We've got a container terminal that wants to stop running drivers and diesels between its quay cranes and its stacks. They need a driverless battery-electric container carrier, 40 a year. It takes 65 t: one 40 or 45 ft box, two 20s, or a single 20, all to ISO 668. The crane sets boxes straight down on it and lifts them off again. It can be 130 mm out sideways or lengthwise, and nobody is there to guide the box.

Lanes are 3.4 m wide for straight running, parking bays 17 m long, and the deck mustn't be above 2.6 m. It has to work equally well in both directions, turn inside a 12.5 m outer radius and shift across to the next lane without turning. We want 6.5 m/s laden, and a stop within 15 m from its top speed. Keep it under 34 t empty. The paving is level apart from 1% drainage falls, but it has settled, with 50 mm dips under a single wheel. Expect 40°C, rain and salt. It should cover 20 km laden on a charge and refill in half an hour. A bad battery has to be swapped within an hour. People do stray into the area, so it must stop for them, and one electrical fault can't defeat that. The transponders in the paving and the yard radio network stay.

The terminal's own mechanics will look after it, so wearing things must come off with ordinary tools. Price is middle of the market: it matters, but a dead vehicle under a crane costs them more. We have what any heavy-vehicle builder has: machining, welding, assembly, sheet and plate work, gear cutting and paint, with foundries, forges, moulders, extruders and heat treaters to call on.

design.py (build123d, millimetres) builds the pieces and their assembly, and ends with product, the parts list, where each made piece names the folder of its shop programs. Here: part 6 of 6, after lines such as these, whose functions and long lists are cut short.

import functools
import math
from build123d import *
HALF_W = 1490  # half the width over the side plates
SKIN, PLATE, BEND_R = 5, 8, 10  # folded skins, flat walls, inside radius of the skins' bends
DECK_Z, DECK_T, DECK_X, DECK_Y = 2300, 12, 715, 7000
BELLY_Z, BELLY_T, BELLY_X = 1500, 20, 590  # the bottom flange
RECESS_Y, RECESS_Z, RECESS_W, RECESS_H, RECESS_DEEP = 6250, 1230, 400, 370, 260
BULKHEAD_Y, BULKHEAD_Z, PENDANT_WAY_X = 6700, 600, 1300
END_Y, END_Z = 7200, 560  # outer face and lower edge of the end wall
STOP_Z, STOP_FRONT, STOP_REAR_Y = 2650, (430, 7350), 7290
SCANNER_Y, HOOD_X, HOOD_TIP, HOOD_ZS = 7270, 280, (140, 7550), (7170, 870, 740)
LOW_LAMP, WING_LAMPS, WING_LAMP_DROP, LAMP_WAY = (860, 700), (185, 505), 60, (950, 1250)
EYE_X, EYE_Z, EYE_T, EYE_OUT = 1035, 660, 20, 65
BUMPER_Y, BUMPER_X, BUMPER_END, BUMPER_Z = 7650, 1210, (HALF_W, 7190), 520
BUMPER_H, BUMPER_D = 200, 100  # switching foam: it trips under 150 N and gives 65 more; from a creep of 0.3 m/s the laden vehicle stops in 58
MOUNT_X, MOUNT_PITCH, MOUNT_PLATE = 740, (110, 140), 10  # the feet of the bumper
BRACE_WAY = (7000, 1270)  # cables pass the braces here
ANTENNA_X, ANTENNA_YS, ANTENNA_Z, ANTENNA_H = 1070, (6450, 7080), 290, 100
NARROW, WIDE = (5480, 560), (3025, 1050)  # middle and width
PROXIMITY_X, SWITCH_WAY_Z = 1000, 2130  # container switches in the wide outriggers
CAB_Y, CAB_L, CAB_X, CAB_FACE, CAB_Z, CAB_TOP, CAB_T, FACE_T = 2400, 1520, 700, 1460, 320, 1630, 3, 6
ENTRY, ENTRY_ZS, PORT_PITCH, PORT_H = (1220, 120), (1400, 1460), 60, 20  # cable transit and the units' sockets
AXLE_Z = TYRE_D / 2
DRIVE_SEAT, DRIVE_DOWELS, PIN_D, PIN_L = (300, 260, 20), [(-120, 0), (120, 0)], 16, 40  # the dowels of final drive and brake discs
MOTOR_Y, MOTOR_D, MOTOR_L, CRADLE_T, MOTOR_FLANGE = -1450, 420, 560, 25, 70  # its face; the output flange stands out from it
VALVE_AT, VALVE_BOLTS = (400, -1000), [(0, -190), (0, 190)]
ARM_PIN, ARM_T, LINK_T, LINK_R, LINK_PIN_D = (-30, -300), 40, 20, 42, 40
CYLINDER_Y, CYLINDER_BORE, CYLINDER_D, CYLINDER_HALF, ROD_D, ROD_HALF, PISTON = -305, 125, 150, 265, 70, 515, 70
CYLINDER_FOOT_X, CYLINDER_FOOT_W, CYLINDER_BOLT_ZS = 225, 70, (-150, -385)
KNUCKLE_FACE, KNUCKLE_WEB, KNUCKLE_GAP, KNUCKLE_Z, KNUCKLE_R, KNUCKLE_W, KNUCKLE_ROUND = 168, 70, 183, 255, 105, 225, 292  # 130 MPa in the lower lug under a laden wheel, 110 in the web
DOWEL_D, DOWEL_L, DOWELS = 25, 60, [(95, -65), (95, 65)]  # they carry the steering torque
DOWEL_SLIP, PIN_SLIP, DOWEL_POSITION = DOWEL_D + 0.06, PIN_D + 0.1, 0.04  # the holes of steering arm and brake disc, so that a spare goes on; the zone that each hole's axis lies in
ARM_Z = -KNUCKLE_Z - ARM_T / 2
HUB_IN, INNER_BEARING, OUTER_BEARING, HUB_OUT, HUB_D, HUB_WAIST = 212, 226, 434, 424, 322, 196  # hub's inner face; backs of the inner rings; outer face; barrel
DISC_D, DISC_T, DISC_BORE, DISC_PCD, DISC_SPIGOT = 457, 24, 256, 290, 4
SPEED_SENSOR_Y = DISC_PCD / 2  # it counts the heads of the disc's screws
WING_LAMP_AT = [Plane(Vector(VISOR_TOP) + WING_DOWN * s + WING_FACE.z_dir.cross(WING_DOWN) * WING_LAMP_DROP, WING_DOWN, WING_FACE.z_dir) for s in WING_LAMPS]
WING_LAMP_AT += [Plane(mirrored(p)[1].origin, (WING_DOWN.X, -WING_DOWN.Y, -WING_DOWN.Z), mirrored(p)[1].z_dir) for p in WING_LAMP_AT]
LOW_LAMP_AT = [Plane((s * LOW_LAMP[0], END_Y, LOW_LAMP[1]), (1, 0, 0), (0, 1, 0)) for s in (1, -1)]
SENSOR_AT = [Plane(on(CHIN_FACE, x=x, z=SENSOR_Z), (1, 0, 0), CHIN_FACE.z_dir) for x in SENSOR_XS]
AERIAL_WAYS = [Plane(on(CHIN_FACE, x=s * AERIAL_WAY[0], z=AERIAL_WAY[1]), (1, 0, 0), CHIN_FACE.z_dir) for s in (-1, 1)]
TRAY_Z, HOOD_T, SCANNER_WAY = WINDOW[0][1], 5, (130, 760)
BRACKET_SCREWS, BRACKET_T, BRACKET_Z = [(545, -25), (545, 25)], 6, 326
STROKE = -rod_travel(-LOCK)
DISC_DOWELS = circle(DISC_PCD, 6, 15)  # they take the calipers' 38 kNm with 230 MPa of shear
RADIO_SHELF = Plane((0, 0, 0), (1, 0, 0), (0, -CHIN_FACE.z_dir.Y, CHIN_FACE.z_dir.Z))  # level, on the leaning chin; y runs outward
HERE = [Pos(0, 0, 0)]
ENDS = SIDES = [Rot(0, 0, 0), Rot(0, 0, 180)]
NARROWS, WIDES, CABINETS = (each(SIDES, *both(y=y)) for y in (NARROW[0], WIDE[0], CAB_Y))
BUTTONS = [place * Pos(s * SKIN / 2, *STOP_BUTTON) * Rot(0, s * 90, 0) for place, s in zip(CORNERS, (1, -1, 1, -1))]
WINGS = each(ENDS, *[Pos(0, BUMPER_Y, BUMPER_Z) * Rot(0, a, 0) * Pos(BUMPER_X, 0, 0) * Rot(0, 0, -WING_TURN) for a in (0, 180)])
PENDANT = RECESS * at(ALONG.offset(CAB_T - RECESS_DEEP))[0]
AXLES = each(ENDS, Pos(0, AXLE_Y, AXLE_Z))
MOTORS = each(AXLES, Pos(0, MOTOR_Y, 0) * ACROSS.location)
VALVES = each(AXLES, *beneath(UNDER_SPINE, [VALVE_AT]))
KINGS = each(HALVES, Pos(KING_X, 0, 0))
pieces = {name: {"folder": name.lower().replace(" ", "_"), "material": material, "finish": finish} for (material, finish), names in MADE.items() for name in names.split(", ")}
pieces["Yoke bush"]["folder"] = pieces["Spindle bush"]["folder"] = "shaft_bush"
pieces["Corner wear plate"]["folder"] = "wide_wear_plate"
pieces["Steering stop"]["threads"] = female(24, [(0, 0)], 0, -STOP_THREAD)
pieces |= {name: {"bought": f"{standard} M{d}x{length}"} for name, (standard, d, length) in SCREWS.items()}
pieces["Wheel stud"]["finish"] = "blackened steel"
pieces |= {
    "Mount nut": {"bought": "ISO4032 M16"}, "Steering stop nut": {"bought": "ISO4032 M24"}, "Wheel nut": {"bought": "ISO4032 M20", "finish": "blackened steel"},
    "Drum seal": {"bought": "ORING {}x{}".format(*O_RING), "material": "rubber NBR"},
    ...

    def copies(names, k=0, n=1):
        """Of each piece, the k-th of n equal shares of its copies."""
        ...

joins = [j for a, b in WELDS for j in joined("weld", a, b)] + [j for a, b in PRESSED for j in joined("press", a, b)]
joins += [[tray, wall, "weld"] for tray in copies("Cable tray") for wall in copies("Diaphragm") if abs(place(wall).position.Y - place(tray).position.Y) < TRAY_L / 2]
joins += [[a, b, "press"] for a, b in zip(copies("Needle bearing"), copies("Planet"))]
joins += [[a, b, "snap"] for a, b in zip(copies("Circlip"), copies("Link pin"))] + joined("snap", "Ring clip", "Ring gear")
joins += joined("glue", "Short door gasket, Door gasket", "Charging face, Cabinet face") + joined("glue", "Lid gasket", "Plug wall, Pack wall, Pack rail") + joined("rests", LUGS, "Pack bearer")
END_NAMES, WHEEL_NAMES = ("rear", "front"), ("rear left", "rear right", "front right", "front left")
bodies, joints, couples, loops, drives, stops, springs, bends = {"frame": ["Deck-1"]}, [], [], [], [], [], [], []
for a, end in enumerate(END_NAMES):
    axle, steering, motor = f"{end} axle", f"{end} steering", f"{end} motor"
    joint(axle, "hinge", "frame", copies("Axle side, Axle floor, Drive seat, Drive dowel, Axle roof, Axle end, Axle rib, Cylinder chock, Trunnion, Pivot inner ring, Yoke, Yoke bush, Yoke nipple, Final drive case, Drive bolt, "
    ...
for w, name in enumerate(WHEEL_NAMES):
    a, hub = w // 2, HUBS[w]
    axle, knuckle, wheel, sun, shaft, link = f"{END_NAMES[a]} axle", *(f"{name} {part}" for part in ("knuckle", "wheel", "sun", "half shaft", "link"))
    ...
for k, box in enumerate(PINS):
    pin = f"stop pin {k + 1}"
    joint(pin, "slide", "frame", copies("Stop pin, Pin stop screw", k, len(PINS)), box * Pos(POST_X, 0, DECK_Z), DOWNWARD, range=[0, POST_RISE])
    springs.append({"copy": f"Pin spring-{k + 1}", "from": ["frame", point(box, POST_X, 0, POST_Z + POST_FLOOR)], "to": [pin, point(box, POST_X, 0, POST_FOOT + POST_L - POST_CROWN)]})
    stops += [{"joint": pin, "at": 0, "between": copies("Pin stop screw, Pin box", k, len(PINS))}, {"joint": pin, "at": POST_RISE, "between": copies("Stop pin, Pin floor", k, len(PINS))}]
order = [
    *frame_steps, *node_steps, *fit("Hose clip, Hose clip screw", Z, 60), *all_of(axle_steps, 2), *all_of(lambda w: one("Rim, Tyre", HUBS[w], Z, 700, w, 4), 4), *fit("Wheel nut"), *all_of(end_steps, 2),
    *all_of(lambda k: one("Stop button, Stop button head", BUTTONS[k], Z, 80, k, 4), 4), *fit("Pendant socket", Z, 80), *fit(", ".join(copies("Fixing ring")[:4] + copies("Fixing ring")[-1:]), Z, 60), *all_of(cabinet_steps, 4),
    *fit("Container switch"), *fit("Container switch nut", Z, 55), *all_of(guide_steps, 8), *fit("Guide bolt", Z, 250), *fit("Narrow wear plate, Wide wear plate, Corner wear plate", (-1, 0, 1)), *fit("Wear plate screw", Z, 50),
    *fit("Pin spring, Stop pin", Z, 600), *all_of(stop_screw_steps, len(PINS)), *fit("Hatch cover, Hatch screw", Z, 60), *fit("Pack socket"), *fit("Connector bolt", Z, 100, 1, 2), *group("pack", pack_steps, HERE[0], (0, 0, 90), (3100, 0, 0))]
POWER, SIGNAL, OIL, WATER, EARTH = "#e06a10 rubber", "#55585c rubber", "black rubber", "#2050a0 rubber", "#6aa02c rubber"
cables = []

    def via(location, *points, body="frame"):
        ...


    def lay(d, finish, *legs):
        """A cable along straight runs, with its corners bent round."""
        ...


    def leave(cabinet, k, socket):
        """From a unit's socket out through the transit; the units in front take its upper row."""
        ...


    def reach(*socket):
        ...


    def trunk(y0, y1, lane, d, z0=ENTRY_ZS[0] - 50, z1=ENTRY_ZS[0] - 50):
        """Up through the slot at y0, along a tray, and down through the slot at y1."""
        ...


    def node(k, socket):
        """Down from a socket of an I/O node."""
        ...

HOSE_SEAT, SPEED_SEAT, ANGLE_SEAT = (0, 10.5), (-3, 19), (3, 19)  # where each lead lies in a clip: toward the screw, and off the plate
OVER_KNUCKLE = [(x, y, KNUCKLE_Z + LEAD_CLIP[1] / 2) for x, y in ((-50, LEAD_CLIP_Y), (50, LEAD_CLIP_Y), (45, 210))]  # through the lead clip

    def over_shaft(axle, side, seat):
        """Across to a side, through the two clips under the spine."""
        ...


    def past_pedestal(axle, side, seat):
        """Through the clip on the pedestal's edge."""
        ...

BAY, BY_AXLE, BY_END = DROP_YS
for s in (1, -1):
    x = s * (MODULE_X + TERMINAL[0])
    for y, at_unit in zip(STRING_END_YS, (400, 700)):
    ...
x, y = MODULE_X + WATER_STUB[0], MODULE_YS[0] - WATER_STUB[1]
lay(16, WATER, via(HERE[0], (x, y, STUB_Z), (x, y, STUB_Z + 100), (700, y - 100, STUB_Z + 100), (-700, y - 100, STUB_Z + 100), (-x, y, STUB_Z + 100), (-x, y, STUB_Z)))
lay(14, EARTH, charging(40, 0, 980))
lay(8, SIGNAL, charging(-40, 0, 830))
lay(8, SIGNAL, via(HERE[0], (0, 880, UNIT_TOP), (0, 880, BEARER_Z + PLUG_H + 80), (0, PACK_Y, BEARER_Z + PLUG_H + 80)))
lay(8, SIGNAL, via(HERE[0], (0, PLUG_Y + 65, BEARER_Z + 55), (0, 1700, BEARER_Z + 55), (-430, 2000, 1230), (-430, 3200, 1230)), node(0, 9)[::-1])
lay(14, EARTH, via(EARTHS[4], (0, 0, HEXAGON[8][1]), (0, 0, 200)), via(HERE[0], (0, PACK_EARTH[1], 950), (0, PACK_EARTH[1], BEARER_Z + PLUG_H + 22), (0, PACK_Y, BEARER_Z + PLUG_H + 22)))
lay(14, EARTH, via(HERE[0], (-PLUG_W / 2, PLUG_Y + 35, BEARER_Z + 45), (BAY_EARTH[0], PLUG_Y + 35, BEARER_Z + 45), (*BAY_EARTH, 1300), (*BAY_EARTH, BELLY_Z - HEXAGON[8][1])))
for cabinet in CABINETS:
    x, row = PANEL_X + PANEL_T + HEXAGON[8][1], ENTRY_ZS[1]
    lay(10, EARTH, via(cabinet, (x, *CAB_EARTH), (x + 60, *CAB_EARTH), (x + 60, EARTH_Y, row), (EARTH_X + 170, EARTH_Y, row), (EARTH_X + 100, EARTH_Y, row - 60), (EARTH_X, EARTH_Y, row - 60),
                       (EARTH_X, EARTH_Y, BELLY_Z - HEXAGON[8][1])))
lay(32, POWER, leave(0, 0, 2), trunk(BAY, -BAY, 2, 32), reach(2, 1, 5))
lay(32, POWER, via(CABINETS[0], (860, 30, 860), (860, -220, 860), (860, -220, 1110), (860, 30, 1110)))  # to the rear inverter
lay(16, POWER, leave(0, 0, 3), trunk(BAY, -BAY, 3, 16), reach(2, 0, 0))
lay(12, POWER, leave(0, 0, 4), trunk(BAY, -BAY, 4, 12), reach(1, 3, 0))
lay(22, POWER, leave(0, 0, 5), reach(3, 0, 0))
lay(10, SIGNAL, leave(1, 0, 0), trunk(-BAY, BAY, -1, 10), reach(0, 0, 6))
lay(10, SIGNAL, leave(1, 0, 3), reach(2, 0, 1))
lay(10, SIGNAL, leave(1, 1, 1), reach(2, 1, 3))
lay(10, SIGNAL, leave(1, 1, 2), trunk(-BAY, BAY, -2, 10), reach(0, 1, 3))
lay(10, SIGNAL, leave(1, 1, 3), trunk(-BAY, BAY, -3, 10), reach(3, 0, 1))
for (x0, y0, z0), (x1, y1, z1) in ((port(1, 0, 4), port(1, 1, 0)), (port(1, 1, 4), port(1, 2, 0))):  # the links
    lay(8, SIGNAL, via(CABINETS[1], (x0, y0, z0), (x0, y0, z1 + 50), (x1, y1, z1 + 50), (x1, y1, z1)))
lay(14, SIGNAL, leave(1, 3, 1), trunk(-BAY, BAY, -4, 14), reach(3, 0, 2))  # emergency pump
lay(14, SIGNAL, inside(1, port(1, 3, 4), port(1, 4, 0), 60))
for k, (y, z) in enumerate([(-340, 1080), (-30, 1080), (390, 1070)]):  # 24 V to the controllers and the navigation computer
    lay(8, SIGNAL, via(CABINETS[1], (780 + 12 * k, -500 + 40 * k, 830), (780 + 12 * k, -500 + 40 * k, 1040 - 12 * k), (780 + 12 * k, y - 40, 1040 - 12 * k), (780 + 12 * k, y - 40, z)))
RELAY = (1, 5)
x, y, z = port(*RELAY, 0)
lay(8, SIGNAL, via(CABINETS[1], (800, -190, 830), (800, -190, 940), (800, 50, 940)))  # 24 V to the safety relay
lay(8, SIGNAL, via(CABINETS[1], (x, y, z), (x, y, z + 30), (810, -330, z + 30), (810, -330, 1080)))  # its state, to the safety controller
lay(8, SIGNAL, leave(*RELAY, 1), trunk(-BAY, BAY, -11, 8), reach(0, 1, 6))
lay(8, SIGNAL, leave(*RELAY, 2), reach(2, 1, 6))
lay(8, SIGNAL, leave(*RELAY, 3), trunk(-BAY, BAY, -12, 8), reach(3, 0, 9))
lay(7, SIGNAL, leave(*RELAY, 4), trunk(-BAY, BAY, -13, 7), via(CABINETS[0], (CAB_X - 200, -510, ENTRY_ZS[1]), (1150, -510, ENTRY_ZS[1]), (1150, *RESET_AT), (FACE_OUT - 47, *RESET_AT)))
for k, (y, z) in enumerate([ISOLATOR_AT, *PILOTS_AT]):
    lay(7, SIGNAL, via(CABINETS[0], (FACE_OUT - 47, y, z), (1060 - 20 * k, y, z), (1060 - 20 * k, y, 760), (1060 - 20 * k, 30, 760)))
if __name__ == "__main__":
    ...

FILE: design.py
    for a, (end, s) in enumerate(zip(END_NAMES, (1, -1))):
        by_axle, by_end, axle, inverter, valve = 2 * a, 2 * a + 1, AXLES[a], (2 * a, 1), VALVES[a]
        on_motor = lambda x, y=400: via(MOTORS[a], (x, ENTRY_ZS[0] - AXLE_Z - 60, y), (x, 300, y))
        lay(32, POWER, leave(*inverter, 1), on_motor(60, 470))
        lay(10, SIGNAL, leave(*inverter, 2), on_motor(100, 400))
        lay(22, WATER, leave(*inverter, 0), on_motor(20, 340))
        if a:
            lay(22, WATER, leave(2, 0, 5), via(CABINETS[2], (CAB_X - 380, 150, ENTRY_ZS[0])), reach(*inverter, 4))
            lay(22, WATER, leave(2, 0, 4), on_motor(-60, 470))
        else:
            lay(22, WATER, leave(2, 0, 2), trunk(-BAY, BAY, 5, 22), reach(*inverter, 4))
            lay(22, WATER, leave(3, 0, 7), on_motor(-60, 470))
            lay(22, WATER, leave(3, 0, 8), trunk(BAY, -BAY, 6, 22), reach(2, 0, 3))
        to_node = lambda k, socket: node(k, socket)[::-1]
        lay(12, SIGNAL, leave(1, 3, 2 + a), trunk(-BAY, s * BY_AXLE, -5, 12), to_node(by_axle, 0))
        lay(10, SIGNAL, leave(1, 0, 1 + a), trunk(-BAY, s * BY_AXLE, -6, 10), to_node(by_axle, 1))
        lay(12, SIGNAL, node(by_axle, 2), trunk(s * BY_AXLE, s * BY_END, -7, 12), to_node(by_end, 0))
        lay(8, SIGNAL, leave(1, 2, 1 + a), trunk(-BAY, s * BY_END, -8, 8), to_node(by_end, 1))
        lay(8, SIGNAL, leave(*RELAY, 5 + a), trunk(-BAY, s * BY_END, -9, 8), to_node(by_end, 2))  # stop loop
        lay(8, SIGNAL, leave(*RELAY, 7 + a), trunk(-BAY, s * BY_AXLE, -14, 8, z1=BELLY_Z - 55), via(valve, (-230, -60, 55), (-130, -60, 55)))  # stop valves

        for k in (0, 1):  # pressure and return
            on_valve = via(valve, (-200, 125 - 250 * k, 60), (-75, 125 - 250 * k, 60))
            lay(20, OIL, leave(3, 0, 3 + 2 * a + k), trunk(BAY, s * BY_AXLE, (1, -10)[k], 20, z1=BELLY_Z - 80), on_valve)
            x, side = VALVE_AT[0] + 30 - 60 * k, 1 - 2 * k
            lay(18, OIL, via(axle, (x, VALVE_AT[1] + 160, 625), (x, -700, 625), (x, -700, 150)),
                via(axle, (x - 30, -760, ARM_Z - 60), (side * CYLINDER_FOOT_X, -600, ARM_Z), (side * CYLINDER_FOOT_X, CYLINDER_Y - CYLINDER_D / 2 - 15, ARM_Z), body=f"{end} axle"))
        lay(12, OIL, via(axle, (VALVE_AT[0], VALVE_AT[1] - 160, 625), (VALVE_AT[0], -1300, 625), (VALVE_AT[0], -1500, 300)), via(MOTORS[a], (VALVE_AT[0], 0, MOTOR_L + 60), (110, 0, MOTOR_L + 60)))  # parking brake
        lay(8, SIGNAL, node(by_axle, 3), via(valve, (-230, 60, 55), (-130, 60, 55)))
        lay(6, SIGNAL, node(by_axle, 4), over_shaft(axle, 1, ANGLE_SEAT), past_pedestal(axle, 1, ANGLE_SEAT), via(axle, (630, -60, 520)),
            via(KINGS[2 * a], (0, 0, 540), (0, 0, BRACKET_Z + BRACKET_T + 25), body=f"{end} axle"))

        for w, side in ((2 * a, 1), (2 * a + 1, -1)):
            knuckle = f"{WHEEL_NAMES[w]} knuckle"
            to_wheel = lambda seat, crosses, z: (over_shaft(axle, side, seat) if crosses else []) + past_pedestal(axle, side, seat) + via(axle, (side * 620, side * 90, z))
            lay(12, OIL, via(axle, (VALVE_AT[0] + side * 55, VALVE_AT[1] + 160, 655), (VALVE_AT[0] + side * 55, -770, 655)), to_wheel(HOSE_SEAT, side < 0, 540),
                via(KINGS[w], (-60, 90, 620), (60, 95, 450), (80, 95, 268), (KNUCKLE_FACE, 95, 268), body=knuckle))
            lay(8, "zinc steel", via(KINGS[w], *[(KNUCKLE_FACE + 10, y, z) for y, z in ((225, 150), (255, 150), (255, -150), (225, -150))], body=knuckle))  # on to the lower caliper
            lay(6, SIGNAL, node(by_axle, 5 + w % 2), to_wheel(SPEED_SEAT, side > 0, 500),
                via(KINGS[w], (-60, 130, 580), *OVER_KNUCKLE, (25, 210, 0), (35, SPEED_SENSOR_Y, 0), (KNUCKLE_FACE - 90, SPEED_SENSOR_Y, 0), body=knuckle))
            lay(6, SIGNAL, node(by_axle, 7 + w % 2), via(ENDS[a], (side * 15, BY_AXLE - 160, 1340), (side * 15, BY_AXLE - 160, 1950), (side * 300, WIDE[0], SWITCH_WAY_Z), (side * PROXIMITY_X, WIDE[0], SWITCH_WAY_Z),
                                                          (side * PROXIMITY_X, WIDE[0], DECK_Z - 63)))

        hall, behind = END_Y - 140, lambda plane, deep=SKIN: via(ENDS[a] * plane.location, (0, 0, -deep - 35), (0, 0, 0))
        x, z = SCANNER_WAY
        lay(8, SIGNAL, node(by_end, 3), via(ENDS[a], (x, hall, 1000), (x, hall, z), (x, SCANNER_Y - 10, z), (55, SCANNER_Y - 10, z)))
        lay(8, SIGNAL, node(by_end, 4), via(ENDS[a], (300, hall - 100, 1000), (300, hall - 100, ANTENNA_Z + ANTENNA_H)))
        for k, plane in enumerate((AERIAL_WAYS[0], SENSOR_AT[1], AERIAL_WAYS[1])):
            to_chin = node(by_end, 5 + k) + via(ENDS[a], (30 * k - 10, hall, 1340), (30 * k - 10, hall, 1850), (plane.origin.X, END_Y + 50, 1850))
            if k == 1:
                lay(6, SIGNAL, to_chin, behind(plane))
            else:
                radio = ENDS[a] * SENSOR_AT[k].location * RADIO_SHELF.location
                lay(6, SIGNAL, to_chin, via(ENDS[a] * plane.location, (0, 0, -40), (0, 0, 70)), via(radio, (120 * (1 - k), 60, 12), (35 * (1 - k), 60, 12)))
        foam_back, lead_z = BUMPER_Y - BUMPER_D, BUMPER_Z - BUMPER_H / 2 + 12
        lay(6, SIGNAL, node(by_end, 19), via(ENDS[a], (200, hall - 30, 1000), (200, hall - 30, lead_z), (200, foam_back, lead_z)))
        for k, side in enumerate((1, -1)):
            x, z = LAMP_WAY
            for i, plane in enumerate(WING_LAMP_AT[2 * k:2 * k + 2]):
                lay(6, SIGNAL, node(by_end, 8 + 2 * k + i), via(ENDS[a], (side * (x + 16 * i - 8), hall, z), (side * (x + 16 * i - 8), END_Y + 45, z)), behind(plane))
            lay(6, SIGNAL, node(by_end, 12 + k), via(ENDS[a], (side * LOW_LAMP[0], *BRACE_WAY), (side * LOW_LAMP[0], hall, LOW_LAMP[1])), behind(LOW_LAMP_AT[k])[1:])
            x, down = (MOUNT_X + EYE_X) / 2 + 20, side * (lead_z - BUMPER_Z)
            lay(6, SIGNAL, node(by_end, 14 + k), via(ENDS[a], (side * x, BRACE_WAY[0] - 30, BRACE_WAY[1]), (side * x, BRACE_WAY[0] - 30, lead_z), (side * x, END_Y + 60, lead_z)),
                via(WINGS[2 * a + k], (300, -BUMPER_D - 120, down), (300, -BUMPER_D, down)))
            lay(7, SIGNAL, node(by_end, 16 + k), via(BUTTONS[2 * a + k], (0, 0, -200), (0, 0, -47)))
    lay(8, SIGNAL, node(3, 18), via(HERE[0], (EYE_X + 120, -BRACE_WAY[0], RECESS_Z), (PENDANT_WAY_X, -BULKHEAD_Y - 120, RECESS_Z), (PENDANT_WAY_X, 120 - BULKHEAD_Y, RECESS_Z)), via(PENDANT, (-280, 0, -150), (0, 0, -150), (0, 0, -47)))

    # Dowel holes are bored in one set-up with the register that they are measured from.
    def dowelled(datums, spots, z):
        return {"datums": [list(datum) for datum in datums], "features": [{"at": [round(x, 3), round(y, 3), z], "size": "H7", "position": DOWEL_POSITION} for x, y in spots]}

    tolerances = {"Hub": dowelled([(DISC_PCD / 2 + 11, 0, HUB_IN), (DISC_BORE / 2 - 0.05, 0, HUB_IN - DISC_SPIGOT / 2)], DISC_DOWELS, HUB_IN + PIN_L / 4),
                  "Brake disc": dowelled([(DISC_PCD / 2 + 11, 0, HUB_IN), (0, 0, HUB_IN - DISC_T / 2)], DISC_DOWELS, HUB_IN - DISC_T / 2),
                  "Knuckle": dowelled([(DOWELS[0][0] + 15, 0, -KNUCKLE_Z), (0, 0, -KNUCKLE_Z + 20)], DOWELS, DOWEL_L / 4 - KNUCKLE_Z),
                  "Steering arm": dowelled([(DOWELS[0][0] + 15, 0, ARM_T / 2), (0, 0, 0)], DOWELS, 0)}

    PAYLOAD, TURN = 65000, round(0.9 * STROKE)
    product = {
        "name": "Battery-electric port container AGV, 65 t",
        "yearly": 40,
        "pieces": pieces, "bodies": bodies, "joins": joins, "joints": joints, "stops": stops, "loops": loops, "couples": couples, "springs": springs, "bends": bends, "drives": drives, "order": order, "cables": cables,
        "tolerances": tolerances,
        "rolls": {"along": [0, -1, 0], "wheels": [[f"{name} wheel", f"Tyre-{w + 1}"] for w, name in enumerate(WHEEL_NAMES)]},
        "carries": [{"on": copies("Deck, Narrow outrigger top, Wide outrigger top"), "newtons": round(9.81 * PAYLOAD)}],
        "tools": [{"on": "Deck-1", "at": [0, 0, DECK_Z], "payload_kg": PAYLOAD}],
        "show": [{"move": {"roll": 3000}, "seconds": 2}, {"move": {"rear steering": TURN, "front steering": TURN}, "seconds": 1},
                 {"move": {"rear steering": -TURN, "front steering": TURN}, "seconds": 1}, {"move": {"rear steering": 0, "front steering": 0}, "seconds": 0.8}, {"move": {"roll": 0}, "seconds": 2}],
        "spec": {"size": [2 * BUMPER_Y, 2 * HALF_W, STOP_Z], "grams": 29_000_000, "volts": 607, "watts": 320_000},
    }
